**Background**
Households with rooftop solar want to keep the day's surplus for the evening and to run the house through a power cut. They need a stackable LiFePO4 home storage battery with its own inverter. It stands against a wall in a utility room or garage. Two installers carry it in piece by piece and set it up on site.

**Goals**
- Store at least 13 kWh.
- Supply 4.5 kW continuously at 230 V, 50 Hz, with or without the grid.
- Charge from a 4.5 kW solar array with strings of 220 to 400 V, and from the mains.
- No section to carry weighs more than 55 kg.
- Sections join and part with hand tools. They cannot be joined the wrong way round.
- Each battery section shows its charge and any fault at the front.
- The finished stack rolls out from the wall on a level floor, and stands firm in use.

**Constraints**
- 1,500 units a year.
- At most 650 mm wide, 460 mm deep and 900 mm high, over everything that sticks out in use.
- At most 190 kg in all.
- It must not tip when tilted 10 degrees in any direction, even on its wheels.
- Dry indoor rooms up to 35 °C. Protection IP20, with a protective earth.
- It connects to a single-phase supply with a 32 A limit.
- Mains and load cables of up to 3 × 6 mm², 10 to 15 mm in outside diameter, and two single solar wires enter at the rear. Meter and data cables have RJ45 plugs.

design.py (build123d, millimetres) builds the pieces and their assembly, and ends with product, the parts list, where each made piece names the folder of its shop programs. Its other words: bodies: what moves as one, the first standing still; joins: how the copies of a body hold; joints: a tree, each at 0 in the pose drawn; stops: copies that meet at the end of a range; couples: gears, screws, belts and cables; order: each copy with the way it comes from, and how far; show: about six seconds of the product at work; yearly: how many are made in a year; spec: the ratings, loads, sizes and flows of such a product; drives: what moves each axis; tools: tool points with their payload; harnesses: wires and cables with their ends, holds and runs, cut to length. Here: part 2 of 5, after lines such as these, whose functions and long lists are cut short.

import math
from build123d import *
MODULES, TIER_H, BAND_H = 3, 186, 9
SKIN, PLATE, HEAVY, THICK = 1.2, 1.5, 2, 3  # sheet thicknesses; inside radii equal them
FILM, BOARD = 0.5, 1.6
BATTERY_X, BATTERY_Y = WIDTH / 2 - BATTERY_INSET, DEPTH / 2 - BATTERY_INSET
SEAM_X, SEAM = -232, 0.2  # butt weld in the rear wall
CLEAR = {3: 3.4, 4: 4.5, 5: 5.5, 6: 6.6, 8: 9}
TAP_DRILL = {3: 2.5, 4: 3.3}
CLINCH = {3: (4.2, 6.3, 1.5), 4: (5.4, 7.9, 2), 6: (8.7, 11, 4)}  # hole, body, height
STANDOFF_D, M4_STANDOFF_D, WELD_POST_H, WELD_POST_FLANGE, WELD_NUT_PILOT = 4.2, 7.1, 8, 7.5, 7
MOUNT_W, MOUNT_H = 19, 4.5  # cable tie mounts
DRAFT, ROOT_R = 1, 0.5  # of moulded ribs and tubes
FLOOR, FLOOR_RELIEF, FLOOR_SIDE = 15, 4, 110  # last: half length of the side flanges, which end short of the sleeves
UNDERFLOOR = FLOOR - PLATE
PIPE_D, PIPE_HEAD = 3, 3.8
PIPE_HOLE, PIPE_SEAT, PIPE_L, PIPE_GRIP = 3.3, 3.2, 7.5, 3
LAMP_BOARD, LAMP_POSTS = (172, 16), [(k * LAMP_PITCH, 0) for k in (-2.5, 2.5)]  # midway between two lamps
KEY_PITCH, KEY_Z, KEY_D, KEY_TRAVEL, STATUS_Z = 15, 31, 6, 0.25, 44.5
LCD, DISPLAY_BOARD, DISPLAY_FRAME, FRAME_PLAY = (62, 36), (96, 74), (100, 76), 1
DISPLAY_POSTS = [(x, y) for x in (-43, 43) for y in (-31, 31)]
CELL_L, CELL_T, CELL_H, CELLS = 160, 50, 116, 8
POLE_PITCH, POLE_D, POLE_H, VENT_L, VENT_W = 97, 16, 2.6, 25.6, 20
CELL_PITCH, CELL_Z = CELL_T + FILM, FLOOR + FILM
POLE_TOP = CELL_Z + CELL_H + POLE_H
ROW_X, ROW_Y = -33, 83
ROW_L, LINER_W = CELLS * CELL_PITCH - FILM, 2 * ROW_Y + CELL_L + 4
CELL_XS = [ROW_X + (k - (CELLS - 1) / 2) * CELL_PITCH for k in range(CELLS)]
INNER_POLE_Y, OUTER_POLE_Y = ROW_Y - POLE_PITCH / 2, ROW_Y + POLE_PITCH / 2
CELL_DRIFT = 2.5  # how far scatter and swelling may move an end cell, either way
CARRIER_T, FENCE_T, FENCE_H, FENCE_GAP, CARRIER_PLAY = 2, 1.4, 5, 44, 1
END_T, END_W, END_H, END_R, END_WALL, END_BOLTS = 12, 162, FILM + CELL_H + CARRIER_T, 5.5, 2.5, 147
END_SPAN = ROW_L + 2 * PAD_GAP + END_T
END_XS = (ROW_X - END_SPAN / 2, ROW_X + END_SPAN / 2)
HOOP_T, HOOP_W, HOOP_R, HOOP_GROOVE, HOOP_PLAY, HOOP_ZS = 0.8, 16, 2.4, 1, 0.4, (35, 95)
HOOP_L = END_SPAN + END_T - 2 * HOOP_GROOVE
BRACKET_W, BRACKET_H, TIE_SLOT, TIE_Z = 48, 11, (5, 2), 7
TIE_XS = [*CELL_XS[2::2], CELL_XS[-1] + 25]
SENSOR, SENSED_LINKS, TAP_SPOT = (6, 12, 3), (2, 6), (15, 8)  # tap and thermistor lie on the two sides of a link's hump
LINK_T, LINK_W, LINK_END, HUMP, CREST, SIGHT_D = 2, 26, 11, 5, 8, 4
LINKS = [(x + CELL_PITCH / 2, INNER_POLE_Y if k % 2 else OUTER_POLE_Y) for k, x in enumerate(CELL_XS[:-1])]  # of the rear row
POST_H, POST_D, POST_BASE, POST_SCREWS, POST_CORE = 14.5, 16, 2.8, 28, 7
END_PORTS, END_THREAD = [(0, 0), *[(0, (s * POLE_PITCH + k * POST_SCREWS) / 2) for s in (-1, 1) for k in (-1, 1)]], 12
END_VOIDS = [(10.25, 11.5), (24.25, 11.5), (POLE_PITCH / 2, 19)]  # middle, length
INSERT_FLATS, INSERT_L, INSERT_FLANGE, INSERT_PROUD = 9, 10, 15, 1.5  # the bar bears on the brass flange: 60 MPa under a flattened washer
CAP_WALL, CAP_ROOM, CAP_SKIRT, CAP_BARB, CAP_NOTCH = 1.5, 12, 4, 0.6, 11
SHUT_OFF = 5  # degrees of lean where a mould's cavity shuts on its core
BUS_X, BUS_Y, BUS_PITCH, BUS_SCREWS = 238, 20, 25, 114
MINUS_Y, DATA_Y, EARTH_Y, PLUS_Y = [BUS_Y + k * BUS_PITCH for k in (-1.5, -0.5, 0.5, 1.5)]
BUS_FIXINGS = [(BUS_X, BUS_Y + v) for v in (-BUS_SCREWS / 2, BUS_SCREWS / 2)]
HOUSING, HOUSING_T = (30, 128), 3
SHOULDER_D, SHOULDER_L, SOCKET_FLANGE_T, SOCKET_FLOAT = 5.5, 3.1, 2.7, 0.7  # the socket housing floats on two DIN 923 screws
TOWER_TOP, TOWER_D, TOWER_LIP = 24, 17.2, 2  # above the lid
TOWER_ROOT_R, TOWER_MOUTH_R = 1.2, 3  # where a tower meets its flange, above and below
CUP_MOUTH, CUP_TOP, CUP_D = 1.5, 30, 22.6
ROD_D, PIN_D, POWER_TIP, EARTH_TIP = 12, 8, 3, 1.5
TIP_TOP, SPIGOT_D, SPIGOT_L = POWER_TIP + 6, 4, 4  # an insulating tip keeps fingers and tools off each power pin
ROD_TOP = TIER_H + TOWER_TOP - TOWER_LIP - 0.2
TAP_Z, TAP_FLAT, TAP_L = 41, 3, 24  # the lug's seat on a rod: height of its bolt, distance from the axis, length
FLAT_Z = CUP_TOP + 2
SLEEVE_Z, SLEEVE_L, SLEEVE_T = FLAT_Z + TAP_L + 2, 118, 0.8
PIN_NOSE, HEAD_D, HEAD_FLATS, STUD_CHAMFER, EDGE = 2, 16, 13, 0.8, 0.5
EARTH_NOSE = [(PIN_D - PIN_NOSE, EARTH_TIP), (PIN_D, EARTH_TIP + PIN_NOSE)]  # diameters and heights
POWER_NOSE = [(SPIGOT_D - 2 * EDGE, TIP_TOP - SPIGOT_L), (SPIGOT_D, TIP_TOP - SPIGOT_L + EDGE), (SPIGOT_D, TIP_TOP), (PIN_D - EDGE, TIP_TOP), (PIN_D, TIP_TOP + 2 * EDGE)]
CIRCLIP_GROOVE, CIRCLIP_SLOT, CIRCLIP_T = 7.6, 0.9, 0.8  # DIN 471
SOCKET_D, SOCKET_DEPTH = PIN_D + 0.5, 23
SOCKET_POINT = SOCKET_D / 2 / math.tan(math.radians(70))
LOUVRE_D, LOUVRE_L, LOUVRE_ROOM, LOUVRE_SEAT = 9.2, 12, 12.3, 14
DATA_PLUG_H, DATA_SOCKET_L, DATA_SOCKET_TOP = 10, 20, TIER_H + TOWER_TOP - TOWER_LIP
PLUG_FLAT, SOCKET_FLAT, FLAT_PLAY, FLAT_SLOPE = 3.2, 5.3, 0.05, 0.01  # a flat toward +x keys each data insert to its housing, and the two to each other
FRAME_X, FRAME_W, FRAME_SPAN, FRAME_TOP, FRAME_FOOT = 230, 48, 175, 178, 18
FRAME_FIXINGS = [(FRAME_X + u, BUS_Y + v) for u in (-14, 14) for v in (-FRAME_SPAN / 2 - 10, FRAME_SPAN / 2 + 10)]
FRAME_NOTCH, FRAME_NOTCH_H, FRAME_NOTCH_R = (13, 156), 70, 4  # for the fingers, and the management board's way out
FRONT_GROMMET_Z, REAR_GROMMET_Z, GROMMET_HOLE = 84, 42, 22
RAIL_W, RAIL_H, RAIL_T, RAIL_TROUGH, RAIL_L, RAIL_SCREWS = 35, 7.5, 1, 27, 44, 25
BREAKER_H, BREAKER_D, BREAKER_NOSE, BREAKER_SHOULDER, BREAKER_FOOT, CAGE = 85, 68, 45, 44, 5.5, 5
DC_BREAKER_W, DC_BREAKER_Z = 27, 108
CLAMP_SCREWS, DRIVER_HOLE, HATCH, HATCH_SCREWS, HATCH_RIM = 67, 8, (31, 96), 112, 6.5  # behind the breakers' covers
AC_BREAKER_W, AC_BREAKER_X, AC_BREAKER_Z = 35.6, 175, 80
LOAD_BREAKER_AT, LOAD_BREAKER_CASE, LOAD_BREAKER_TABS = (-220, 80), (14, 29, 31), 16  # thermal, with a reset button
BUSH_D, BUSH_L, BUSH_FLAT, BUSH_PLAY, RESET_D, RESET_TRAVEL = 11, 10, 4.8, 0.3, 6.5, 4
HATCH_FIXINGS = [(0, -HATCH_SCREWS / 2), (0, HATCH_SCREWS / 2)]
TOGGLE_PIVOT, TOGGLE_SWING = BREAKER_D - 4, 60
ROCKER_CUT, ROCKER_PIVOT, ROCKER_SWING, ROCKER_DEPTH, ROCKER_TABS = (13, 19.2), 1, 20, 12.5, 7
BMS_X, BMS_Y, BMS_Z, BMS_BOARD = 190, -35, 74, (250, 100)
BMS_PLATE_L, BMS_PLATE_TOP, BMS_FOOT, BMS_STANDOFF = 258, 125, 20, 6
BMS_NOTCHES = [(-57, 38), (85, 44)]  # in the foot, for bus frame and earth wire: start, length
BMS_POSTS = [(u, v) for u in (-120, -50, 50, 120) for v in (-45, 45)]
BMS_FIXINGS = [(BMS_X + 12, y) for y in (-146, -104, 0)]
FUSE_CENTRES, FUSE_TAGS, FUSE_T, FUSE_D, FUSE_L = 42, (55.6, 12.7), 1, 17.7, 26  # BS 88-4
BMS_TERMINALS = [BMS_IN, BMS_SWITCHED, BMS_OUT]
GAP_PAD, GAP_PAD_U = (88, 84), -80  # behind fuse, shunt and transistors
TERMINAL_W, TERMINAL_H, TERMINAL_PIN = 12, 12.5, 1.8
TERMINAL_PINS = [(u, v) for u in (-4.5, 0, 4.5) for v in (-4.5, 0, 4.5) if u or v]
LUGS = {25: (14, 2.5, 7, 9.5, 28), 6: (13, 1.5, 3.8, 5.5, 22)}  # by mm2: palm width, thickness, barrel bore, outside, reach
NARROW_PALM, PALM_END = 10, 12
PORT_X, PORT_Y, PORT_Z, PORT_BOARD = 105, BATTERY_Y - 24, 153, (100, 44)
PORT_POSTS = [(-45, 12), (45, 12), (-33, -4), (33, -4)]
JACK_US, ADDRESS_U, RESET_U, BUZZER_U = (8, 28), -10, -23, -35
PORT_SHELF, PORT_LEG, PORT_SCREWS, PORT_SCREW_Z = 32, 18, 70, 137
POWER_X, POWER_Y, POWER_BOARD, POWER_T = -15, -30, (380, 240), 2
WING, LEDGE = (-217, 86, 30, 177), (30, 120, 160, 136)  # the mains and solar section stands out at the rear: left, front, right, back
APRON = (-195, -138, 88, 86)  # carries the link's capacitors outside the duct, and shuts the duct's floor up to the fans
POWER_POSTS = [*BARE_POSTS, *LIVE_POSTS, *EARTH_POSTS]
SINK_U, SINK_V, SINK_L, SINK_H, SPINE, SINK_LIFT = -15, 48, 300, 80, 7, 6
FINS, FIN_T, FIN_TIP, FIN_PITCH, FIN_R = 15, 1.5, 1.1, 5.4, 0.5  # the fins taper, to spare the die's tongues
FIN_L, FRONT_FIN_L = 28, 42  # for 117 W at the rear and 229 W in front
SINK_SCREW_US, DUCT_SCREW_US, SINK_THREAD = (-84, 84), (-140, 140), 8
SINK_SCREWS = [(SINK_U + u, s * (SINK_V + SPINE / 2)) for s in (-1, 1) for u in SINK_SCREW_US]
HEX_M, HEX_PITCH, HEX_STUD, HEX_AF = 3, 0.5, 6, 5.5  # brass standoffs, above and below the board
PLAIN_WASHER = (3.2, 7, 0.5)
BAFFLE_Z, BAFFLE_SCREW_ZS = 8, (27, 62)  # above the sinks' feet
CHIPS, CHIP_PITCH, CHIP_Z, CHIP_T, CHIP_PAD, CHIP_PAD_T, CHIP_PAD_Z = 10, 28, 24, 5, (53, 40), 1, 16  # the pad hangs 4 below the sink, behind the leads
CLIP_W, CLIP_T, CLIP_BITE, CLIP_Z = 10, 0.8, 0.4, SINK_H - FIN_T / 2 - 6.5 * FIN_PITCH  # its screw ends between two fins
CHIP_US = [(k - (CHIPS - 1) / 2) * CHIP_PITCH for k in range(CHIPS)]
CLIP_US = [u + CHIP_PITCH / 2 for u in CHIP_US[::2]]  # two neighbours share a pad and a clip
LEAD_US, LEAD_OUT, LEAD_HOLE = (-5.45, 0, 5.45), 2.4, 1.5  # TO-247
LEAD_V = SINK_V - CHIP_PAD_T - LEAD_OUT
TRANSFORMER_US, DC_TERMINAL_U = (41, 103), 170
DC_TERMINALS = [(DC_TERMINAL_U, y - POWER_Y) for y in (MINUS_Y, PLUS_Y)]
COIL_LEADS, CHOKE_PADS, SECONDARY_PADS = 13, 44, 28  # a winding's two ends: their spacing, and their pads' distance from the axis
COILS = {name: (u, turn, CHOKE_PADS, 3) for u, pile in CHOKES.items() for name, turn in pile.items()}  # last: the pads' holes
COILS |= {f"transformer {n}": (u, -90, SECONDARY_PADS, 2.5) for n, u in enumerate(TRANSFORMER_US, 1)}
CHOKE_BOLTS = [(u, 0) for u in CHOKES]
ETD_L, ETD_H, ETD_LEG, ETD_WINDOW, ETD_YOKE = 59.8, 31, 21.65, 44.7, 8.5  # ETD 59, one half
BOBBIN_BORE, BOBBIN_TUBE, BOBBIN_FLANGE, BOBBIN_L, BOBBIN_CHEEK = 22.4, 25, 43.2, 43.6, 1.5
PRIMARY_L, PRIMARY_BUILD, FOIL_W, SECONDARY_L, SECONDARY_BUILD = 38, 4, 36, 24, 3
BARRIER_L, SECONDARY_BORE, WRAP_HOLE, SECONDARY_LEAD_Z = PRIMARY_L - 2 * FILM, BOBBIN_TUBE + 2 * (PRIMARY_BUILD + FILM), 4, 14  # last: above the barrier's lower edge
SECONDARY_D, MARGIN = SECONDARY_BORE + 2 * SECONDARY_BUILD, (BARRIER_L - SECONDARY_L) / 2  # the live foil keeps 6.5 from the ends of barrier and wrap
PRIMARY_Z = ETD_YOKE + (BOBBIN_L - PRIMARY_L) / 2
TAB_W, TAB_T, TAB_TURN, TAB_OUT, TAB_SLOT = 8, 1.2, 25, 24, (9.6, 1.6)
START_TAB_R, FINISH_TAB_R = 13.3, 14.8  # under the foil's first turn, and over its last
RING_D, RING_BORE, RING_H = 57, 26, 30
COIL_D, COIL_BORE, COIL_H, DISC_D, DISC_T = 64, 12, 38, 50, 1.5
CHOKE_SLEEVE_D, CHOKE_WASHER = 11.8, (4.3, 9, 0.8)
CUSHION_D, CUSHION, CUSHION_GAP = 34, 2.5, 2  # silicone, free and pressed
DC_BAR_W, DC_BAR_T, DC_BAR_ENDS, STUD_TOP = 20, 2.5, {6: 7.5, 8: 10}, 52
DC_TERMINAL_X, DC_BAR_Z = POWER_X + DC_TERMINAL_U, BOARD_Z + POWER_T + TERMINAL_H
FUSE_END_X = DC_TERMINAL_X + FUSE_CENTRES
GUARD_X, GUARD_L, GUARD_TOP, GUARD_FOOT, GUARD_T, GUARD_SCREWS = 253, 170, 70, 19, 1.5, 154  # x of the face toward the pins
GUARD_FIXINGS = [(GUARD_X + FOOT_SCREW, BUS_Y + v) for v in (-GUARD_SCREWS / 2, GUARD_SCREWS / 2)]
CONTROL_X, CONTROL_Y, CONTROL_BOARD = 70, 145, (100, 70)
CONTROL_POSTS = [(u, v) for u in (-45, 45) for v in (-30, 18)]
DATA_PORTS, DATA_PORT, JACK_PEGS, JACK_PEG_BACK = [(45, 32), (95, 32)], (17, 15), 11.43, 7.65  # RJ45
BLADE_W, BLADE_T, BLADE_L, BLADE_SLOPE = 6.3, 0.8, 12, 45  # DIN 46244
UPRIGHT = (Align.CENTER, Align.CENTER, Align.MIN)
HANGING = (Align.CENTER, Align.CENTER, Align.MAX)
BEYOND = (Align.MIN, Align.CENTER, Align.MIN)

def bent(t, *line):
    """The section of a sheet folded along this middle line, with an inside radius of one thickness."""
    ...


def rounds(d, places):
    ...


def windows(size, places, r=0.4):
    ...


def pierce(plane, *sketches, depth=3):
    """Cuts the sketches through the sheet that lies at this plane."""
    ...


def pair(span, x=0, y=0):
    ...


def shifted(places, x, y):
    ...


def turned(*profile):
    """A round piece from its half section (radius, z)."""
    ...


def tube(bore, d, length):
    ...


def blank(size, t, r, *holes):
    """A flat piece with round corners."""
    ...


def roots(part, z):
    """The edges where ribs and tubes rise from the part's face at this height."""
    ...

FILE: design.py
def vent_windows():
    return windows((VENT_W + 2 + 2 * CELL_DRIFT, VENT_L + 2.4), [(x - ROW_X, 0) for x in CELL_XS], 3)


def link_fence():
    """Round a link; open on its side -y for the sense wires."""
    length, width = CELL_PITCH + 2 * (LINK_END + CELL_DRIFT) + CARRIER_PLAY, LINK_W + CARRIER_PLAY
    with BuildSketch() as fence:
        RectangleRounded(length + 2 * FENCE_T, width + 2 * FENCE_T, 2 * FENCE_T)
        RectangleRounded(length, width, FENCE_T, mode=Mode.SUBTRACT)
        with Locations((0, -width / 2)):
            Rectangle(FENCE_GAP, width, mode=Mode.SUBTRACT)
        fillet(fence.vertices().filter_by_position(Axis.X, -FENCE_GAP / 2 - 1, FENCE_GAP / 2 + 1), ROOT_R)
    return fence.sketch


def make_link_carrier():
    """Lies between a row's end plates, under the top bracket. It fences each link from the next; the poles stand in slots, free to move along the row."""
    with BuildPart() as carrier:
        add(blank((END_SPAN - END_T - CARRIER_PLAY, CELL_L - 2), CARRIER_T, 4))
        with BuildSketch(Plane.XY.offset(CARRIER_T)):
            with Locations(*[Location((x - ROW_X, y - ROW_Y), 180 * (y < ROW_Y)) for x, y in LINKS]):
                add(link_fence())
            with GridLocations(0, BRACKET_W + CARRIER_PLAY / 2 + FENCE_T, 1, 2):
                SlotOverall(ROW_L - 10, FENCE_T)
        extrude(amount=FENCE_H, taper=DRAFT)
        fillet(roots(carrier, CARRIER_T), ROOT_R)
        pierce(Plane.XY, vent_windows())
        with BuildSketch():
            with GridLocations(CELL_PITCH, POLE_PITCH, CELLS, 2):
                SlotCenterToCenter(2 * CELL_DRIFT, POLE_D + CARRIER_PLAY)
        extrude(amount=CARRIER_T, mode=Mode.SUBTRACT)
    return carrier.part


def make_top_bracket():
    """Holds the cells down and is the trough of the sense wires."""
    y = (BRACKET_W - PLATE) / 2
    with BuildPart() as bracket:
        extrude(Plane.YZ * bent(PLATE, (-y, BRACKET_H), (-y, PLATE / 2), (y, PLATE / 2), (y, BRACKET_H)), amount=(END_SPAN + END_T) / 2, both=True)
        pierce(Plane.XY, vent_windows(), rounds(CLEAR[4], pair(END_SPAN)))
        pierce(Plane.XZ, windows(TIE_SLOT, [(x - ROW_X, TIE_Z) for x in TIE_XS]), depth=BRACKET_W)
    return bracket.part


def make_end_plate():
    """A hollow extrusion on end, with two bolt holes, five screw ports tapped M4 and the hoops' grooves."""
    with BuildPart() as plate:
        with BuildSketch():
            RectangleRounded(END_T, END_W, END_R)
            for y, length in END_VOIDS:
                add(windows((END_T - 2 * END_WALL, length), [(0, -y), (0, y)], 2), mode=Mode.SUBTRACT)
            add(rounds(END_T - 2 * END_WALL, [(0, -END_BOLTS / 2), (0, END_BOLTS / 2)]), mode=Mode.SUBTRACT)
            add(rounds(TAP_DRILL[4], END_PORTS), mode=Mode.SUBTRACT)
        extrude(amount=END_H)
        pierce(Plane.XY.offset(END_H), rounds(4, END_PORTS), depth=END_THREAD)
        with Locations(*[(END_T / 2, 0, z - FLOOR + HOOP_W / 2) for z in HOOP_ZS]):
            Box(2 * HOOP_GROOVE, END_W, HOOP_W + HOOP_PLAY, mode=Mode.SUBTRACT)
    return plate.part


def make_hoop():
    with BuildPart() as hoop:
        with BuildSketch():
            RectangleRounded(HOOP_L + 2 * HOOP_T, END_W + 2 * HOOP_T, HOOP_R + HOOP_T)
            RectangleRounded(HOOP_L, END_W, HOOP_R, mode=Mode.SUBTRACT)
            with Locations((0, END_W / 2)):
                Rectangle(SEAM, 4 * HOOP_T, mode=Mode.SUBTRACT)  # butt weld
        extrude(amount=HOOP_W)
    return hoop.part


def make_cell_link():
    """Its hump gives as the cells swell, and the welder aims by the two holes."""
    z, end, crest = LINK_T / 2, CELL_PITCH / 2 + LINK_END, CREST / 2
    with BuildPart() as link:
        line = (-end, z), (-crest - HUMP, z), (-crest, z + HUMP), (crest, z + HUMP), (crest + HUMP, z), (end, z)
        extrude(Plane.XZ * bent(LINK_T, *line), amount=LINK_W / 2, both=True)
        pierce(Plane.XY, rounds(SIGHT_D, pair(CELL_PITCH)))
    return link.part


def make_row_bridge():
    """Bolted, so that each row is welded, tested and exchanged by itself."""
    return flat_bar(2 * INNER_POLE_Y, 6)


def make_terminal_bar():
    """From an end cell's pole (the origin) up to the terminal post."""
    reach, low, high = END_XS[1] - CELL_XS[-1], LINK_T / 2, FLOOR + END_H + POST_H - POLE_TOP + LINK_T / 2
    with BuildPart() as bar:
        extrude(Plane.XZ * bent(LINK_T, (-LINK_END, low), (reach / 2, low), (reach / 2, high), (reach + LINK_END, high)), amount=LINK_W / 2, both=True)
        pierce(Plane.XY, rounds(SIGHT_D, [(0, 0)]))
        pierce(Plane.XY.offset(high), rounds(CLEAR[6], [(reach, 0)]))
    return bar.part


def make_insert():
    """As it stands in its post: the flange carries the bar, the hexagon takes the bolt's torque, the groove its pull."""
    with BuildPart() as insert:
        add(hexagon(INSERT_FLATS, POST_H - INSERT_L, INSERT_L))
        extrude(Plane.XY.offset(POST_H) * rounds(INSERT_FLANGE, [(0, 0)]), amount=-INSERT_PROUD)
        with Locations((0, 0, POST_H - INSERT_L / 2 - 1)):
            add(tube(INSERT_FLATS - 1, POST_D, 2), mode=Mode.SUBTRACT)
        Cylinder(3, POST_H, align=UPRIGHT, mode=Mode.SUBTRACT)
    return insert.part


def make_terminal_post():
    """Moulded round its insert. It slides on two shoulder screws, and so follows the end cell."""
    with BuildPart() as post:
        add(blank((POST_SCREWS + 11, POST_D + 2), POST_BASE, 3))
        extrude(Plane.XY.offset(POST_BASE) * rounds(POST_D, [(0, 0)]), amount=POST_H - INSERT_PROUD - POST_BASE, taper=DRAFT)
        fillet(roots(post, POST_BASE), 0.8)
        with BuildSketch():
            Circle(3)
            with Locations(*pair(POST_SCREWS)):
                SlotCenterToCenter(2 * CELL_DRIFT, SHOULDER_D + 0.3, rotation=90)
        extrude(amount=POST_H, mode=Mode.SUBTRACT)
        extrude(rounds(POST_CORE, [(0, 0)]), amount=POST_H - INSERT_L, taper=DRAFT, mode=Mode.SUBTRACT)
        add(make_insert(), mode=Mode.SUBTRACT)
    return post.part


def cap_shape(wall):
    """The room inside a terminal cap, grown by this wall; z = 0 is the top of the terminal bar."""
    with BuildPart() as part:
        with BuildSketch(Plane.XY.offset(-CAP_SKIRT)):
            RectangleRounded(2 * (LINK_END + wall) + 1, LINK_W + 2 * wall + 0.2, 0.6 + wall)
        extrude(amount=CAP_SKIRT + CAP_ROOM + wall, taper=DRAFT)
        fillet(part.edges().group_by(Axis.Z)[-1], 0.25 + wall)
    return part.part


def cap_room():
    """With the ways out for the bar and, on either side, for the lug; two barbs catch under the bar."""
    edge, under = LINK_W / 2, -LINK_T - 0.1
    with BuildPart() as room:
        add(cap_shape(0))
        with BuildSketch(Plane.YZ):
            Polygon((edge + 1, under), (edge - CAP_BARB, under), (edge - CAP_BARB, under - 0.5), (edge + 0.1, -CAP_SKIRT), (edge + 1, -CAP_SKIRT), align=None)
            mirror(about=Plane.YZ)
        extrude(amount=2 * LINK_END, both=True, mode=Mode.SUBTRACT)
        with BuildSketch(Plane.YZ.offset(1 - LINK_END)):
            Trapezoid(LINK_W + 0.2 + 2 * CAP_SKIRT * math.tan(math.radians(SHUT_OFF)), CAP_SKIRT, 90 - SHUT_OFF, align=(Align.CENTER, Align.MAX))
        extrude(amount=-4 * CAP_WALL)
        with BuildSketch(Plane.XZ) as notch:
            with Locations((0, -CAP_SKIRT)):
                Trapezoid(CAP_NOTCH + 1, CAP_SKIRT + CAP_NOTCH, 87, align=(Align.CENTER, Align.MIN))
            fillet(notch.vertices().group_by(Axis.Y)[-1], 5)
        extrude(amount=edge + 3 * CAP_WALL, both=True)
    return room.part


def make_terminal_cap():
    with BuildPart() as cap:
        add(cap_shape(CAP_WALL))
        add(cap_room(), mode=Mode.SUBTRACT)
    return cap.part


# Stack connector


def housing_flange(t, hole):
    return blank(HOUSING, t, 6, rounds(hole, shifted(BUS_FIXINGS, -BUS_X, -BUS_Y)))


def make_plug_housing():
    """Four cups that shroud the pins; z = 0 is the lower face of its flange, under the floor."""
    mouth, top, r = CUP_MOUTH - UNDERFLOOR + HOUSING_T, CUP_TOP - UNDERFLOOR + HOUSING_T, CUP_D / 2
    well, hole, roof = TOWER_D / 2 + 0.4, PIN_D / 2 + 0.15, top - HOUSING_T
    cup = turned((0, mouth), (r - 0.2, mouth), (r, 0), (r, HOUSING_T), (r - 0.3, top), (0, top))
    with BuildPart() as room:
        add(turned((0, mouth), (well + 1.1, mouth), (well + 0.3, mouth + 1.5), (well, roof), (0, roof)))
        fillet(room.edges().group_by(Axis.Z)[-1], 0.8)
        Cylinder(hole, top, align=UPRIGHT)
    with BuildPart() as housing:
        add(housing_flange(HOUSING_T, CLEAR[4]))
        with GridLocations(0, BUS_PITCH, 1, 4):
            add(cup)
            add(room.part, mode=Mode.SUBTRACT)
        fillet([e for e in housing.edges().filter_by(GeomType.CIRCLE) if abs(e.radius - r) < 0.01], 0.8)
        with Locations((PLUG_FLAT + FLAT_PLAY, DATA_Y - BUS_Y, roof)):
            Box(PIN_D / 4, PIN_D, HOUSING_T, align=BEYOND)
    return housing.part


def socket_flat(length):
    """What lies beyond the data socket's flat, from its face (z = 0) down."""
    with BuildPart() as part:
        with BuildSketch(Plane.XZ):
            Polygon((SOCKET_FLAT, 0), (SOCKET_FLAT + FLAT_SLOPE * length, -length), (TOWER_D, -length), (TOWER_D, 0), align=None)
        extrude(amount=TOWER_D, both=True)
    return part.part


def make_socket_housing():
    """Four towers that keep fingers from the sockets, and the rods in their places."""
    top, r, bore, hole = TIER_H + TOWER_TOP - FRAME_TOP, TOWER_D / 2, ROD_D / 2 + 0.2, PIN_D / 2 + 0.4
    tower = turned((0, 0), (r, 0), (r - 0.3, top - 1), (r - 1.3, top), (0, top))
    room = turned((0, 0), (bore + 0.3, 0), (bore, top - TOWER_LIP), (hole, top - TOWER_LIP), (hole, top - 1), (hole + 1, top), (0, top))
    with BuildPart() as housing:
        add(housing_flange(SOCKET_FLANGE_T, SHOULDER_D + 2 * SOCKET_FLOAT))
        with GridLocations(0, BUS_PITCH, 1, 4):
            add(tower)
        with Locations(*[(0, y - BUS_Y) for y in (MINUS_Y, EARTH_Y, PLUS_Y)]):
            add(room, mode=Mode.SUBTRACT)
        with Locations((0, DATA_Y - BUS_Y)):
            add(room - Pos(FLAT_PLAY, 0, top - TOWER_LIP) * socket_flat(top - TOWER_LIP), mode=Mode.SUBTRACT)
        for z, radius in ((SOCKET_FLANGE_T, TOWER_ROOT_R), (0, TOWER_MOUTH_R)):
            fillet([edge for edge in roots(housing, z) if abs(edge.center().Y) < 2 * BUS_PITCH], radius)
    return housing.part


def pin(nose, top):
    return turned((0, nose[0][1]), *[(d / 2, z) for d, z in nose], (PIN_D / 2, top), (0, top))


def make_pin_tip():
    r, bore = PIN_D / 2 - 0.05, SPIGOT_D / 2 + 0.12
    with BuildPart() as tip:
        extrude(Plane.XY.offset(TIP_TOP) * rounds(2 * r, [(0, 0)]), amount=POWER_TIP - TIP_TOP, taper=DRAFT)
        chamfer(tip.edges().group_by(Axis.Z)[0], PIN_NOSE / 2)
        extrude(Plane.XY.offset(TIP_TOP) * rounds(2 * bore, [(0, 0)]), amount=-SPIGOT_L - 0.2, taper=DRAFT, mode=Mode.SUBTRACT)
    return tip.part


def rod(nose):
    """One pole through a module: a pin below, a socket above, and a flat tapped M6 for the module's own lug."""
    r, seat, bore, bottom = ROD_D / 2, ROD_TOP - LOUVRE_SEAT, SOCKET_D / 2, ROD_TOP - SOCKET_DEPTH
    with BuildPart() as part:
        add(pin(nose, CUP_TOP))
        add(turned((0, CUP_TOP), (r, CUP_TOP), (r, ROD_TOP), (bore + EDGE, ROD_TOP), (bore, ROD_TOP - EDGE), (bore, bottom), (0, bottom - SOCKET_POINT)))
        with Locations((0, 0, seat)):
            Cylinder(LOUVRE_D / 2, LOUVRE_ROOM, align=UPRIGHT, mode=Mode.SUBTRACT)  # the contact band springs into this groove
        pierce(Plane.XZ, windows((ROD_D, TAP_L), [(-TAP_FLAT - r, FLAT_Z + TAP_L / 2)], 0.5), depth=ROD_D)
        pierce(Plane.YZ, rounds(6, [(0, TAP_Z)]), depth=ROD_D)
    return part.part


def make_bus_rod():
    return rod(POWER_NOSE)


def make_earth_rod():
    return rod(EARTH_NOSE)


def make_rod_sleeve():
    return tube(ROD_D + 0.1, ROD_D + 2 * SLEEVE_T, SLEEVE_L)


def stud_pin(nose):
    """The inverter's pin. Its head stands on the cup's roof, carries the bar and takes a spanner against the M8 nut; a circlip lies under the roof."""
    with BuildPart() as part:
        add(pin(nose, STUD_TOP))
        chamfer(part.edges().group_by(Axis.Z)[-1], STUD_CHAMFER)
        with BuildSketch(Plane.XY.offset(CUP_TOP)):
            Circle(HEAD_D / 2)
            Rectangle(HEAD_D, HEAD_FLATS, mode=Mode.INTERSECT)
        extrude(amount=DC_BAR_Z - CUP_TOP)
        with Locations((0, 0, CUP_TOP - HOUSING_T - CIRCLIP_SLOT)):
            add(tube(CIRCLIP_GROOVE, HEAD_D, CIRCLIP_SLOT), mode=Mode.SUBTRACT)
    return part.part


def make_power_pin():
    return stud_pin(POWER_NOSE)


def make_earth_pin():
    return stud_pin(EARTH_NOSE)


def make_circlip():
    """DIN 471, sprung into its groove."""
    r, back, lug, gap = CIRCLIP_GROOVE / 2, 1.5, 3.2, 1.8
    with BuildPart() as clip:
        with BuildSketch():
            add(rounds(2 * r + 1.6 * back, [(0, 0.2 * back)]))
            Rectangle(2 * lug, r + lug, align=(Align.CENTER, Align.MAX))
            Circle(r + lug, mode=Mode.INTERSECT)
            Circle(r, mode=Mode.SUBTRACT)
            Rectangle(gap, r + lug, align=(Align.CENTER, Align.MAX), mode=Mode.SUBTRACT)
            add(rounds(1.2, pair(lug + gap / 2, 0, -r - lug / 2)), mode=Mode.SUBTRACT)
        extrude(amount=CIRCLIP_T)
    return clip.part


def make_contact_band():
    """Eight sprung louvres, each 0.1 into the pin."""
    r, waist, t = LOUVRE_D / 2, PIN_D / 2 - 0.1, 0.2
    with BuildPart() as band:
        add(turned((r, 0), (r, 2), (waist + t, 5), (waist + t, LOUVRE_L - 5), (r, LOUVRE_L - 2), (r, LOUVRE_L),
                   (r - t, LOUVRE_L), (r - t, LOUVRE_L - 2), (waist, LOUVRE_L - 5), (waist, 5), (r - t, 2), (r - t, 0)))
        with Locations((0, 0, LOUVRE_L / 2)), PolarLocations(r, 8):
            Box(3, 0.6, LOUVRE_L - 4.4, mode=Mode.SUBTRACT)
        with Locations((r, 0, 0)):
            Box(3, 2.4, LOUVRE_L, align=UPRIGHT, mode=Mode.SUBTRACT)  # closes as the band goes in
    return band.part


def make_data_plug():
    """Shank and nose are D-shaped."""
    nose = -18
    with BuildPart() as plug:
        add(turned((0, nose), (3.4, nose), (4, nose + 1), (4, -HOUSING_T), (4.1, -HOUSING_T), (4.1, 0), (6, 0), (6, DATA_PLUG_H), (0, DATA_PLUG_H)))
        with Locations((PLUG_FLAT, 0, nose)):
            Box(PIN_D, PIN_D, -nose, align=BEYOND, mode=Mode.SUBTRACT)
    return plug.part


def make_data_socket():
    """Body and mouth are D-shaped."""
    key, bottom = PLUG_FLAT + 0.3, -11
    with BuildPart() as socket:
        add(turned((0, -DATA_SOCKET_L), (6.35, -DATA_SOCKET_L), (6.15, 0), (4.8, 0), (4.3, -1), (4.3, bottom), (0, bottom)))
        with BuildSketch(Plane.XZ):
            Polygon((key + 0.5, 0), (key, -1), (key, bottom), (5, bottom), (5, 0), align=None)
        extrude(amount=3, both=True)
        add(socket_flat(DATA_SOCKET_L), mode=Mode.SUBTRACT)
    return socket.part


def make_bus_frame():
    """A portal that carries the socket housing on top and the breaker's rail behind."""
    leg, toe, low, high = (FRAME_SPAN - HEAVY) / 2, FRAME_SPAN / 2 + FRAME_FOOT, FLOOR + HEAVY / 2, FRAME_TOP - HEAVY / 2
    with BuildPart() as frame:
        extrude(Plane.YZ * bent(HEAVY, (-toe, low), (-leg, low), (-leg, high), (leg, high), (leg, low), (toe, low)), amount=FRAME_W / 2, both=True)
        pierce(Plane.XY.offset(FLOOR), rounds(CLINCH[4][0], shifted(FRAME_FIXINGS, -FRAME_X, -BUS_Y)))
        top = Plane.XY.offset(FRAME_TOP)
        pierce(top, rounds(M4_STANDOFF_D, shifted(BUS_FIXINGS, -FRAME_X, -BUS_Y)), windows((ROD_D + 8, 3 * BUS_PITCH + ROD_D + 8), [(BUS_X - FRAME_X, 0)], 9))
        pierce(top, windows((2 * FRAME_NOTCH[0], FRAME_NOTCH[1]), [(-FRAME_W / 2, 0)], FRAME_NOTCH_R))
        pierce(Plane.XZ.offset(leg), windows((2 * FRAME_NOTCH[0], 2 * FRAME_NOTCH_H), [(-FRAME_W / 2, FRAME_TOP)], FRAME_NOTCH_R), depth=FRAME_FOOT)
        pierce(Plane.XZ.offset(leg), rounds(GROMMET_HOLE, [(0, FRONT_GROMMET_Z)]))
        pierce(Plane.XZ.offset(-leg), rounds(GROMMET_HOLE, [(0, REAR_GROMMET_Z)]), rounds(CLINCH[4][0], pair(RAIL_SCREWS, 0, DC_BREAKER_Z)))
    return frame.part


def make_grommet():
    r = GROMMET_HOLE / 2
    return turned((r - 2.5, -2), (r + 3, -2), (r + 3, 0), (r, 0), (r, HEAVY), (r + 3, HEAVY), (r + 3, HEAVY + 2), (r - 2.5, HEAVY + 2))


# Switchgear


def make_breaker_rail():
    """EN 60715 hat rail, 35 x 7.5."""
    with BuildPart() as rail:
        side, back, lip = (RAIL_TROUGH - RAIL_T) / 2, RAIL_T / 2, RAIL_H - RAIL_T / 2
        hat = bent(RAIL_T, (-RAIL_W / 2, lip), (-side, lip), (-side, back), (side, back), (side, lip), (RAIL_W / 2, lip))
        extrude(Plane.YZ * hat, amount=RAIL_L / 2, both=True)
        pierce(Plane.XY, rounds(CLEAR[4], pair(RAIL_SCREWS)))
    return rail.part


def breaker(width, poles):
    """A modular breaker; the rail's front face lies at z = 0."""
    with BuildPart() as case:
        with Locations((0, 0, -BREAKER_FOOT)):
            Box(width, BREAKER_H, BREAKER_SHOULDER + BREAKER_FOOT, align=UPRIGHT)
        Box(width, BREAKER_NOSE, BREAKER_D, align=UPRIGHT)
        Box(width, RAIL_W - 3, BREAKER_FOOT, align=HANGING, mode=Mode.SUBTRACT)
        Box(width, RAIL_W + 0.2, 1.2, align=HANGING, mode=Mode.SUBTRACT)
        with Locations((0, 0, BREAKER_SHOULDER / 2)), GridLocations(width / poles, BREAKER_H, poles, 2):
            Box(11, 2 * CAGE, 11, mode=Mode.SUBTRACT)  # mouths of the cage clamps
        with Locations((0, 0, BREAKER_SHOULDER)), GridLocations(width / poles, CLAMP_SCREWS, poles, 2):
            Hole(3.5, depth=6)  # their screws
        with Locations((0, 0, TOGGLE_PIVOT)):
            Box(width - 8, 16, 12, mode=Mode.SUBTRACT)
            Cylinder(1.55, width - 3, rotation=(0, 90, 0), mode=Mode.SUBTRACT)
    return case.part


def toggle(width):
    """Drawn on."""
    with BuildPart() as lever:
        with Locations(Location((0, 0, TOGGLE_PIVOT), (-TOGGLE_SWING / 2, 0, 0))):
            Cylinder(5.5, width - 8.4, rotation=(0, 90, 0))
            Cylinder(1.5, width - 3.2, rotation=(0, 90, 0))
            Box(width - 8.4, 4, 16, align=UPRIGHT)
    return lever.part


def breaker_cover(width):
    """With it off, a screwdriver reaches the breaker's clamps."""
    size = width + 2 * HATCH_RIM, HATCH_SCREWS + 2 * HATCH_RIM
    return blank(size, SKIN, 4, windows((width + 1, BREAKER_NOSE + 1), [(0, 0)]), rounds(CLEAR[4], HATCH_FIXINGS))


def make_dc_breaker_cover():
    return breaker_cover(DC_BREAKER_W)


def make_ac_breaker_cover():
    return breaker_cover(AC_BREAKER_W)

def bush_section(play):
    """Its flat keeps the load breaker from turning in the wall."""
    with BuildSketch() as section:
        Circle((BUSH_D + play) / 2)
        with Locations((0, BUSH_FLAT + play / 2)):
            Rectangle(BUSH_D, BUSH_D, align=(Align.CENTER, Align.MIN), mode=Mode.SUBTRACT)
    return section.sketch


def make_load_breaker():
    """Its shoulder lies inside the wall at z = 0."""
    with BuildPart() as case:
        Box(*LOAD_BREAKER_CASE, align=HANGING)
        fillet(case.edges().filter_by(Axis.Z), 1.5)
        extrude(bush_section(0), amount=BUSH_L)
        Cylinder(RESET_D / 2 + 0.1, BUSH_L, align=UPRIGHT, mode=Mode.SUBTRACT)
        with Locations((0, 0, -LOAD_BREAKER_CASE[2])), GridLocations(0, LOAD_BREAKER_TABS, 1, 2):
            Box(BLADE_W, BLADE_T, BLADE_L - 2, align=HANGING)
    return case.part


def make_reset_button():
    """Drawn set; it springs out when the breaker trips."""
    with BuildPart() as button:
        Cylinder(RESET_D / 2, BUSH_L + 2, align=UPRIGHT)
        fillet(button.edges().group_by(Axis.Z)[-1], 0.8)
    return button.part


def make_rocker_housing():
    end = ROCKER_CUT[1] / 2 - 0.2
    with BuildPart() as housing:
        add(blank((15, 21), 2, 1))
        Box(ROCKER_CUT[0] - 0.3, ROCKER_CUT[1] - 0.3, ROCKER_DEPTH, align=HANGING)
        with BuildSketch(Plane.YZ):  # snap wedges
            Polygon((end, -0.8), (end, -8), (end + 0.75, -2.9), align=None)
            mirror(about=Plane.YZ)
        extrude(amount=3, both=True)
        Box(ROCKER_CUT[0] - 1.7, ROCKER_CUT[1] - 2.3, 9, mode=Mode.SUBTRACT)
        with Locations((0, 0, ROCKER_PIVOT)):
            Cylinder(0.65, ROCKER_CUT[0] - 0.8, rotation=(0, 90, 0), mode=Mode.SUBTRACT)
        with Locations((0, 0, -ROCKER_DEPTH), (0, ROCKER_TABS, -ROCKER_DEPTH)):
            Box(4.8, 0.8, 7.5, align=HANGING)
    return housing.part


def make_rocker():
    """Drawn on."""
    r = ROCKER_CUT[1] / 2 - 1.3
    with BuildPart() as rocker:
        with BuildSketch(Location((0, 0, ROCKER_PIVOT), (-ROCKER_SWING / 2, 0, 0)) * Plane.YZ.location):
            Circle(r)
            Polygon((0, 1.3), (-r, 2.8), (-r, -2), (r, -2), (r, 2.8), align=None, mode=Mode.INTERSECT)
        extrude(amount=ROCKER_CUT[0] / 2 - 1, both=True)
        with Locations((0, 0, ROCKER_PIVOT)):
            Cylinder(0.6, ROCKER_CUT[0] - 0.9, rotation=(0, 90, 0))
    return rocker.part


def make_fuse():
    with BuildPart() as fuse:
        add(blank(FUSE_TAGS, FUSE_T, 2, rounds(CLEAR[6], pair(FUSE_CENTRES))))
        extrude(Plane.YZ * rounds(FUSE_D, [(0, FUSE_D / 2 - FUSE_T)]), amount=FUSE_L / 2, both=True)
    return fuse.part


def lug(mm2, stud):
    """A tubular crimp lug; the cable leaves along +x."""
    width, t, bore, d, reach = LUGS[mm2]
    width = width if stud > 5 else NARROW_PALM
    with BuildPart() as part:
        with BuildSketch():
            SlotCenterPoint(((PALM_END - width / 2) / 2, 0), (0, 0), width)
            Circle(stud / 2 + 0.2, mode=Mode.SUBTRACT)
        extrude(amount=t)
        mouth = Plane.YZ.offset(reach)
        extrude(mouth * rounds(d, [(0, d / 2 + 0.1)]), amount=10 - reach)
        pierce(mouth, rounds(bore, [(0, d / 2 + 0.1)]), depth=reach - 13)
    return part.part


# Boards of a module


def make_bms_plate():
    """Carries the management board and spreads its heat."""
    with BuildPart() as plate:
        extrude(Plane.XZ * bent(HEAVY, (HEAVY / 2, BMS_PLATE_TOP), (HEAVY / 2, FLOOR + HEAVY / 2), (BMS_FOOT, FLOOR + HEAVY / 2)), amount=BMS_PLATE_L / 2, both=True)
        for start, length in BMS_NOTCHES:
            with Locations((0, start + length / 2, FLOOR)):
                Box(2 * BMS_FOOT, length, 3 * HEAVY, align=UPRIGHT, mode=Mode.SUBTRACT)
        pierce(Plane.YZ, rounds(STANDOFF_D, shifted(BMS_POSTS, 0, BMS_Z)))
        pierce(Plane.XY.offset(FLOOR), rounds(CLINCH[4][0], shifted(BMS_FIXINGS, -BMS_X, -BMS_Y)))
    return plate.part


def make_gap_pad():
    """Notched round the pins of the three terminals."""
    with BuildPart() as pad:
        with BuildSketch() as shape:
            Rectangle(*GAP_PAD)
            with Locations(*[(u - GAP_PAD_U, v + math.copysign(TERMINAL_W / 2, v)) for u, v in BMS_TERMINALS]):
                Rectangle(TERMINAL_W + 1, 2 * TERMINAL_W + 1, mode=Mode.SUBTRACT)
            fillet(shape.vertices(), 2)
        extrude(amount=BMS_STANDOFF - HEAVY + 0.5)  # the board squeezes it
    return pad.part


def terminal_holes(places):
    return rounds(TERMINAL_PIN + 0.2, [pin for place in places for pin in shifted(TERMINAL_PINS, *place)])


def make_bms_board():
    return blank(BMS_BOARD, BOARD, 2, rounds(3.2, BMS_POSTS), terminal_holes(BMS_TERMINALS))


def make_lamp_board():
    return blank(LAMP_BOARD, BOARD, 2, rounds(3.2, LAMP_POSTS))


def jack_pegs(us, edge):
    return [peg for u in us for peg in pair(JACK_PEGS, u, edge - JACK_PEG_BACK)]


def make_port_board():
    return blank(PORT_BOARD, BOARD, 2, rounds(3.2, PORT_POSTS + jack_pegs(JACK_US, PORT_BOARD[1] / 2)))


def make_port_bracket():
    """Screwed inside the rear wall (y = 0); the underside of its shelf lies at z = 0."""
    y, z = -PLATE / 2, PLATE / 2
    with BuildPart() as bracket:
        extrude(Plane.YZ * bent(PLATE, (-PORT_SHELF, z), (y, z), (y, PLATE - PORT_LEG)), amount=PORT_BOARD[0] / 2 + 2, both=True)
        pierce(Plane.XY, rounds(STANDOFF_D, shifted(PORT_POSTS, 0, PORT_Y - BATTERY_Y + SKIN)))
        pierce(Plane.XZ, rounds(CLINCH[4][0], pair(PORT_SCREWS, 0, PORT_SCREW_Z - PORT_Z + BMS_STANDOFF)))
    return bracket.part


def make_board_terminal():
    with BuildPart() as terminal:
        add(blank((TERMINAL_W, TERMINAL_W), TERMINAL_H, 1, rounds(6, [(0, 0)])))
        extrude(rounds(TERMINAL_PIN, TERMINAL_PINS), amount=-3)
    return terminal.part


def make_thermistor():
    with BuildPart() as sensor:
        Box(*SENSOR, align=UPRIGHT)
        fillet(sensor.edges().group_by(Axis.Z)[-1], 1)
    return sensor.part


def make_light_pipe():
    r = PIPE_D / 2
    return turned((0, -PIPE_L), (r - 0.1, -PIPE_L), (r, -SKIN - PIPE_GRIP), (r, 0), (PIPE_HEAD / 2, 0), (PIPE_HEAD / 2, 0.4), (1, 0.8), (0, 0.8))


def make_tie_mount():
    """The tie passes under its bridge along y."""
    with BuildPart() as mount:
        add(blank((MOUNT_W, MOUNT_W), 1.5, 2))
        add(blank((9, 6), MOUNT_H, 1))
        pierce(Plane.XZ, windows((4.5, 1.6), [(0, 2.4)]), depth=MOUNT_W)
    return mount.part


# Inverter


def power_outline(margin):
    with BuildSketch() as sketch:
        Rectangle(*[side + 2 * margin for side in POWER_BOARD])
        for left, front, right, back in (WING, LEDGE, APRON):
            with Locations((left - margin, front - margin)):
                Rectangle(right - left + 2 * margin, back - front + 2 * margin, align=Align.MIN)
        fillet(sketch.vertices(), 3)
    return sketch.sketch


def coil_pads(u, turn, reach):
    """Where a winding's two ends go through the power board."""
    return [(Pos(u, 0) * Rot(0, 0, turn) * Pos(reach, s * COIL_LEADS / 2)).position for s in (-1, 1)]


def tab_places():
    """Where the start and the finish of each primary go through the power board."""
    return [Pos(u, 0) * Rot(0, 0, turn) * Pos(0, TAB_OUT) for u in TRANSFORMER_US for turn in (TAB_TURN, -TAB_TURN)]


def make_power_board():
    legs = [(SINK_U + u + leg, s * LEAD_V) for u in CHIP_US for leg in LEAD_US for s in (-1, 1)]
    with BuildSketch() as tab_slots:
        with Locations(*tab_places()):
            SlotOverall(*TAB_SLOT)
    with BuildPart() as board:
        extrude(power_outline(0), amount=POWER_T)
        pierce(Plane.XY, rounds(3.2, POWER_POSTS + SINK_SCREWS), rounds(4.3, CHOKE_BOLTS))
        pierce(Plane.XY, rounds(LEAD_HOLE, legs), terminal_holes(DC_TERMINALS), tab_slots.sketch)
        pierce(Plane.XY, *[rounds(hole, coil_pads(u, turn, reach)) for u, turn, reach, hole in COILS.values()])
    return board.part


def make_board_liner():
    with BuildPart() as liner:
        extrude(power_outline(4), amount=FILM)
        pierce(Plane.XY, rounds(STANDOFF_D + 0.8, POWER_POSTS), rounds(PLAIN_WASHER[1] + 0.8, SINK_SCREWS), rounds(M4_STANDOFF_D + 0.8, CHOKE_BOLTS))
    return liner.part


def make_control_board():
    pegs = jack_pegs([x - CONTROL_X for x, _ in DATA_PORTS], CONTROL_BOARD[1] / 2)
    return blank(CONTROL_BOARD, BOARD, 2, rounds(3.2, CONTROL_POSTS + pegs))


def make_display_board():
    return blank(DISPLAY_BOARD, BOARD, 2, rounds(3.2, DISPLAY_POSTS))


def make_lcd():
    return blank(LCD, WELD_POST_H + SKIN, 0.5)


def make_key_switch():
    with BuildPart() as switch:
        Box(6, 6, 3.5, align=UPRIGHT)
        add(turned((0, 2 - KEY_TRAVEL), (2.3, 2 - KEY_TRAVEL), (2.3, 3), (1.8, 3), (1.8, 3.5), (0, 3.5)), mode=Mode.SUBTRACT)
    return switch.part


def make_key():
    with BuildPart() as key:
        add(turned((0, 2), (2.25, 2), (2.25, 3), (1.75, 3), (1.75, 5), (KEY_D / 2, 5), (KEY_D / 2, 11), (0, 11)))
        fillet(key.edges().group_by(Axis.Z)[-1], 0.8)
    return key.part


def heat_sink(fin_length):
    """An extrusion along x; the transistors lie on its face y = 0."""
    with BuildPart() as sink:
        with BuildSketch(Plane.YZ) as section:
            Rectangle(SPINE, SINK_H, align=Align.MIN)
            with Locations(*[(SPINE, SINK_H - k * FIN_PITCH) for k in range(FINS)]):
                Polygon((0, 0), (0, -FIN_T), (fin_length, -FIN_TIP), (fin_length, 0), align=None)
            fillet([v for v in section.vertices() if v.X > 0 and v.Y > 0], FIN_R)
        extrude(amount=SINK_L / 2, both=True)
        pierce(Plane.XZ, rounds(3, [(u, CLIP_Z) for u in CLIP_US]), depth=SPINE)
        edges = [(Plane.XY.offset(z), [(u, SPINE / 2) for u in us]) for z, us in ((0, SINK_SCREW_US), (SINK_H, DUCT_SCREW_US))]
        edges += [(Plane.YZ.offset(x), [(SPINE / 2, z) for z in BAFFLE_SCREW_ZS]) for x, _ in pair(SINK_L)]
        for plane, places in edges:
            pierce(plane, rounds(3, places), depth=SINK_THREAD)
            pierce(plane, rounds(TAP_DRILL[3], places), depth=SINK_THREAD + 2)
    return sink.part


def make_heat_sink():
    return heat_sink(FIN_L)


def make_front_heat_sink():
    return heat_sink(FRONT_FIN_L)


def baffle_screws():
    return [place for z in BAFFLE_SCREW_ZS for place in pair(2 * SINK_V + SPINE, 0, z)]


def make_baffle():
    """Braces the sinks' inlet ends against each other, and turns the air from the lane between them into their fins."""
    with BuildPart() as baffle:
        extrude(windows((2 * (SINK_V + SPINE + 1), SINK_H - BAFFLE_Z), [(0, (SINK_H + BAFFLE_Z) / 2)], 2), amount=PLATE)
        pierce(Plane.XY, rounds(CLEAR[3], baffle_screws()))
    return baffle.part


def hexagon_standoff(length, depth):
    with BuildPart() as standoff:
        Cylinder(0.59 * HEX_AF, length, align=UPRIGHT)
        chamfer(standoff.edges().filter_by(GeomType.CIRCLE), 0.08 * HEX_AF)  # turned ends, which cut the hexagon's corners
        with BuildSketch():
            RegularPolygon(HEX_AF / 2, 6, major_radius=False, rotation=30)
        extrude(amount=length, mode=Mode.INTERSECT)
        with Locations((0, 0, length)):
            Cylinder(HEX_M / 2, depth, align=HANGING, mode=Mode.SUBTRACT)  # female thread, at its major diameter
        Cylinder(HEX_M / 2 - 0.65 * HEX_PITCH, 1.5 * HEX_PITCH, align=HANGING)  # undercut
        with Locations((0, 0, -1.5 * HEX_PITCH)):
            Cylinder(HEX_M / 2, HEX_STUD - 1.5 * HEX_PITCH, align=HANGING)  # stud
        chamfer(standoff.edges().group_by(Axis.Z)[0], 0.6 * HEX_PITCH)
    return standoff.part


def make_chip_clip():
    """Screwed to the sink (z = 0) above the pad; each finger, sprung 3.6 from its free shape, presses on the plastic over a die."""
    foot, nose = CLIP_T / 2, CHIP_PAD_T + CHIP_T + CLIP_T / 2 - CLIP_BITE
    with BuildPart() as clip:
        extrude(Plane.YZ * bent(CLIP_T, (5, foot), (-4.5, foot), (-9, nose + 3), (-25.5, nose), (-28, nose + 1.5)), amount=(CHIP_PITCH + CLIP_W) / 2, both=True)
        pierce(Plane.XY, rounds(3.2, [(0, 0)]), windows((CHIP_PITCH - CLIP_W, 20), [(0, -21)], 2), depth=12)
    return clip.part


def make_chip():
    """TO-247: its back lies at z = 0 and its hole on the axis."""
    with BuildPart() as chip:
        with Locations((0, -4.25, 0)):
            Box(15.9, 20.9, CHIP_T, align=UPRIGHT)
        extrude(Plane.XZ * rounds(LEAD_HOLE - 0.1, [(u, LEAD_OUT) for u in LEAD_US]), amount=CHIP_Z + SINK_LIFT + POWER_T + 1.5)
        Hole(1.8)
    return chip.part


def make_ferrite_core():
    """Half of an ETD 59 core, legs up."""
    with BuildPart() as core:
        Box(ETD_LEG, ETD_L, ETD_H, align=UPRIGHT)
        with BuildSketch(Plane.XY.offset(ETD_YOKE)):
            Circle(ETD_WINDOW / 2)
            Circle(ETD_LEG / 2 - 0.025, mode=Mode.SUBTRACT)
        extrude(amount=ETD_H, mode=Mode.SUBTRACT)
    return core.part


def make_bobbin():
    """For ETD 59. Its second cheek goes on after the primary, which is wound on a mandrel."""
    bore, r, rim, top = BOBBIN_BORE / 2, BOBBIN_TUBE / 2, BOBBIN_FLANGE / 2, BOBBIN_L
    with BuildPart() as bobbin:
        with BuildSketch(Plane.XZ) as section:
            Polygon((bore + 0.2, 0), (r, 0), (r, top - BOBBIN_CHEEK), (rim, top - BOBBIN_CHEEK + 0.2), (rim, top), (bore + 0.2, top), (bore, top / 2), align=None)
            fillet(section.vertices().sort_by_distance((r, top - BOBBIN_CHEEK))[0], 0.4)
        revolve(axis=Axis.Z)
    return bobbin.part


def washer(bore, d, t):
    with BuildPart() as part:
        with BuildSketch():
            Circle(d / 2)
            Circle(bore / 2, mode=Mode.SUBTRACT)
        extrude(amount=t)
    return part.part


def make_bobbin_cheek():
    return washer(BOBBIN_TUBE + 0.1, BOBBIN_FLANGE, BOBBIN_CHEEK)


def primary_tab(r):
    """Soldered across the whole width of the foil's end, at this radius; it leads over the bobbin's cheek and down through the board (z = 0)."""
    z, top = PRIMARY_Z - TAB_T / 2, PRIMARY_Z + (PRIMARY_L + FOIL_W) / 2
    with BuildPart() as tab:
        extrude(Plane.YZ * bent(TAB_T, (r, top), (r, z), (TAB_OUT, z), (TAB_OUT, -POWER_T - 1.5)), amount=TAB_W / 2, both=True)
    return tab.part


def make_start_tab():
    return primary_tab(START_TAB_R)


def make_finish_tab():
    return primary_tab(FINISH_TAB_R)


def make_primary_winding():
    """3 turns of foil, 36 x 0.35, in film that stands out 1 at each edge; drawn solid"""
    with BuildPart() as winding:
        with Locations((0, 0, PRIMARY_Z)):
            add(tube(BOBBIN_TUBE, BOBBIN_TUBE + 2 * PRIMARY_BUILD, PRIMARY_L))
        for tab, turn in ((make_start_tab(), TAB_TURN), (make_finish_tab(), -TAB_TURN)):
            add(tab, rotation=(0, 0, turn), mode=Mode.SUBTRACT)
    return winding.part


def make_winding_barrier():
    """Ten turns of polyester film, 0.05."""
    return tube(SECONDARY_BORE - 2 * FILM, SECONDARY_BORE, BARRIER_L)


def make_margin_tape():
    return tube(SECONDARY_BORE, SECONDARY_D, MARGIN)


def make_secondary_winding():
    """12 turns of foil, 24 x 0.13, with film of 0.05 between them: 2.2 of build, and the joints of the leads; drawn solid"""
    return tube(SECONDARY_BORE, SECONDARY_D, SECONDARY_L)


def make_winding_wrap():
    """Ten turns of film over secondary and margins, against the core. The leads pass it on the side that is far from core and tabs."""
    with BuildPart() as wrap:
        add(tube(SECONDARY_D, SECONDARY_D + 2 * FILM, BARRIER_L))
        extrude(Plane.XZ * rounds(WRAP_HOLE, pair(COIL_LEADS, 0, SECONDARY_LEAD_Z)), amount=SECONDARY_D, mode=Mode.SUBTRACT)
    return wrap.part


def ring(bore, d, height, r):
    with BuildPart() as part:
        with BuildSketch(Plane.XZ):
            with Locations(((d + bore) / 4, 0)):
                RectangleRounded((d - bore) / 2, height, r)
        revolve(axis=Axis.Z)
    return part.part


def make_choke_core():
    """Sendust, permeability 60: 6 W at 0.11 T and 20 kHz."""
    return ring(RING_BORE, RING_D, RING_H, 2)


def make_choke_winding():
    """50 turns of two wires of 1.6: 0.3 mH at 22 A; drawn solid"""
    with BuildPart() as winding:
        add(ring(COIL_BORE, COIL_D, COIL_H, 6))
        add(make_choke_core(), mode=Mode.SUBTRACT)
        with Locations(((RING_D + RING_BORE) / 4, 0)):
            Box(10, 3, COIL_H, align=HANGING, mode=Mode.SUBTRACT)  # where the first and the last turn part
    return winding.part


def make_choke_disc():
    return washer(CLEAR[4], DISC_D, DISC_T)


def make_choke_sleeve():
    """Centres a choke on its earthed bolt and insulates it; the bolt draws the discs tight against its ends."""
    return tube(CLEAR[4], CHOKE_SLEEVE_D, COIL_H + CUSHION_GAP)


def make_choke_cushion():
    """Keeps its pressure on the winding as that settles."""
    return washer(COIL_BORE, CUSHION_D, CUSHION)


def flat_bar(span, far_bolt):
    """From an M6 bolt at the origin to another along x."""
    near, far = DC_BAR_ENDS[6], DC_BAR_ENDS[far_bolt]
    with BuildPart() as bar:
        extrude(windows((near + span + far, DC_BAR_W), [((span + far - near) / 2, 0)], 4), amount=DC_BAR_T)
        pierce(Plane.XY, rounds(CLEAR[6], [(0, 0)]), rounds(CLEAR[far_bolt], [(span, 0)]))
    return bar.part


def make_dc_bar():
    return flat_bar(BUS_X - DC_TERMINAL_X, 8)


def make_fuse_packer():
    """Brings the board's terminal level with the pin bar."""
    return blank((2 * DC_BAR_ENDS[6], DC_BAR_W), DC_BAR_T, 4, rounds(CLEAR[6], [(0, 0)]))


def make_pin_bar():
    return flat_bar(BUS_X - FUSE_END_X, 8)


def make_bar_guard():
    """Keeps what is poked through the air slots off the bare pins and bars."""
    x, z = GUARD_T / 2, FLOOR + GUARD_T / 2
    with BuildPart() as guard:
        extrude(Plane.XZ * bent(GUARD_T, (x, GUARD_TOP), (x, z), (GUARD_FOOT, z)), amount=GUARD_L / 2, both=True)
        fillet(guard.edges().filter_by(Axis.X).group_by(Axis.Z)[-1], 5)
        pierce(Plane.XY.offset(FLOOR), rounds(CLEAR[4], shifted(GUARD_FIXINGS, -GUARD_X, -BUS_Y)))
    return guard.part


def blade_point(along):
    """On the middle line of an earth tab's blade, with x toward its tip."""
    return Pos(0, 0, BLADE_T / 2) * Rot(0, -BLADE_SLOPE, 0) * Pos(along, 0)


def make_earth_tab():
    tip = blade_point(BLADE_L).position
    with BuildPart() as tab:
        extrude(Plane.XZ * bent(BLADE_T, (-BLADE_L, BLADE_T / 2), (0, BLADE_T / 2), (tip.X, tip.Z)), amount=BLADE_W / 2, both=True)
    return tab.part
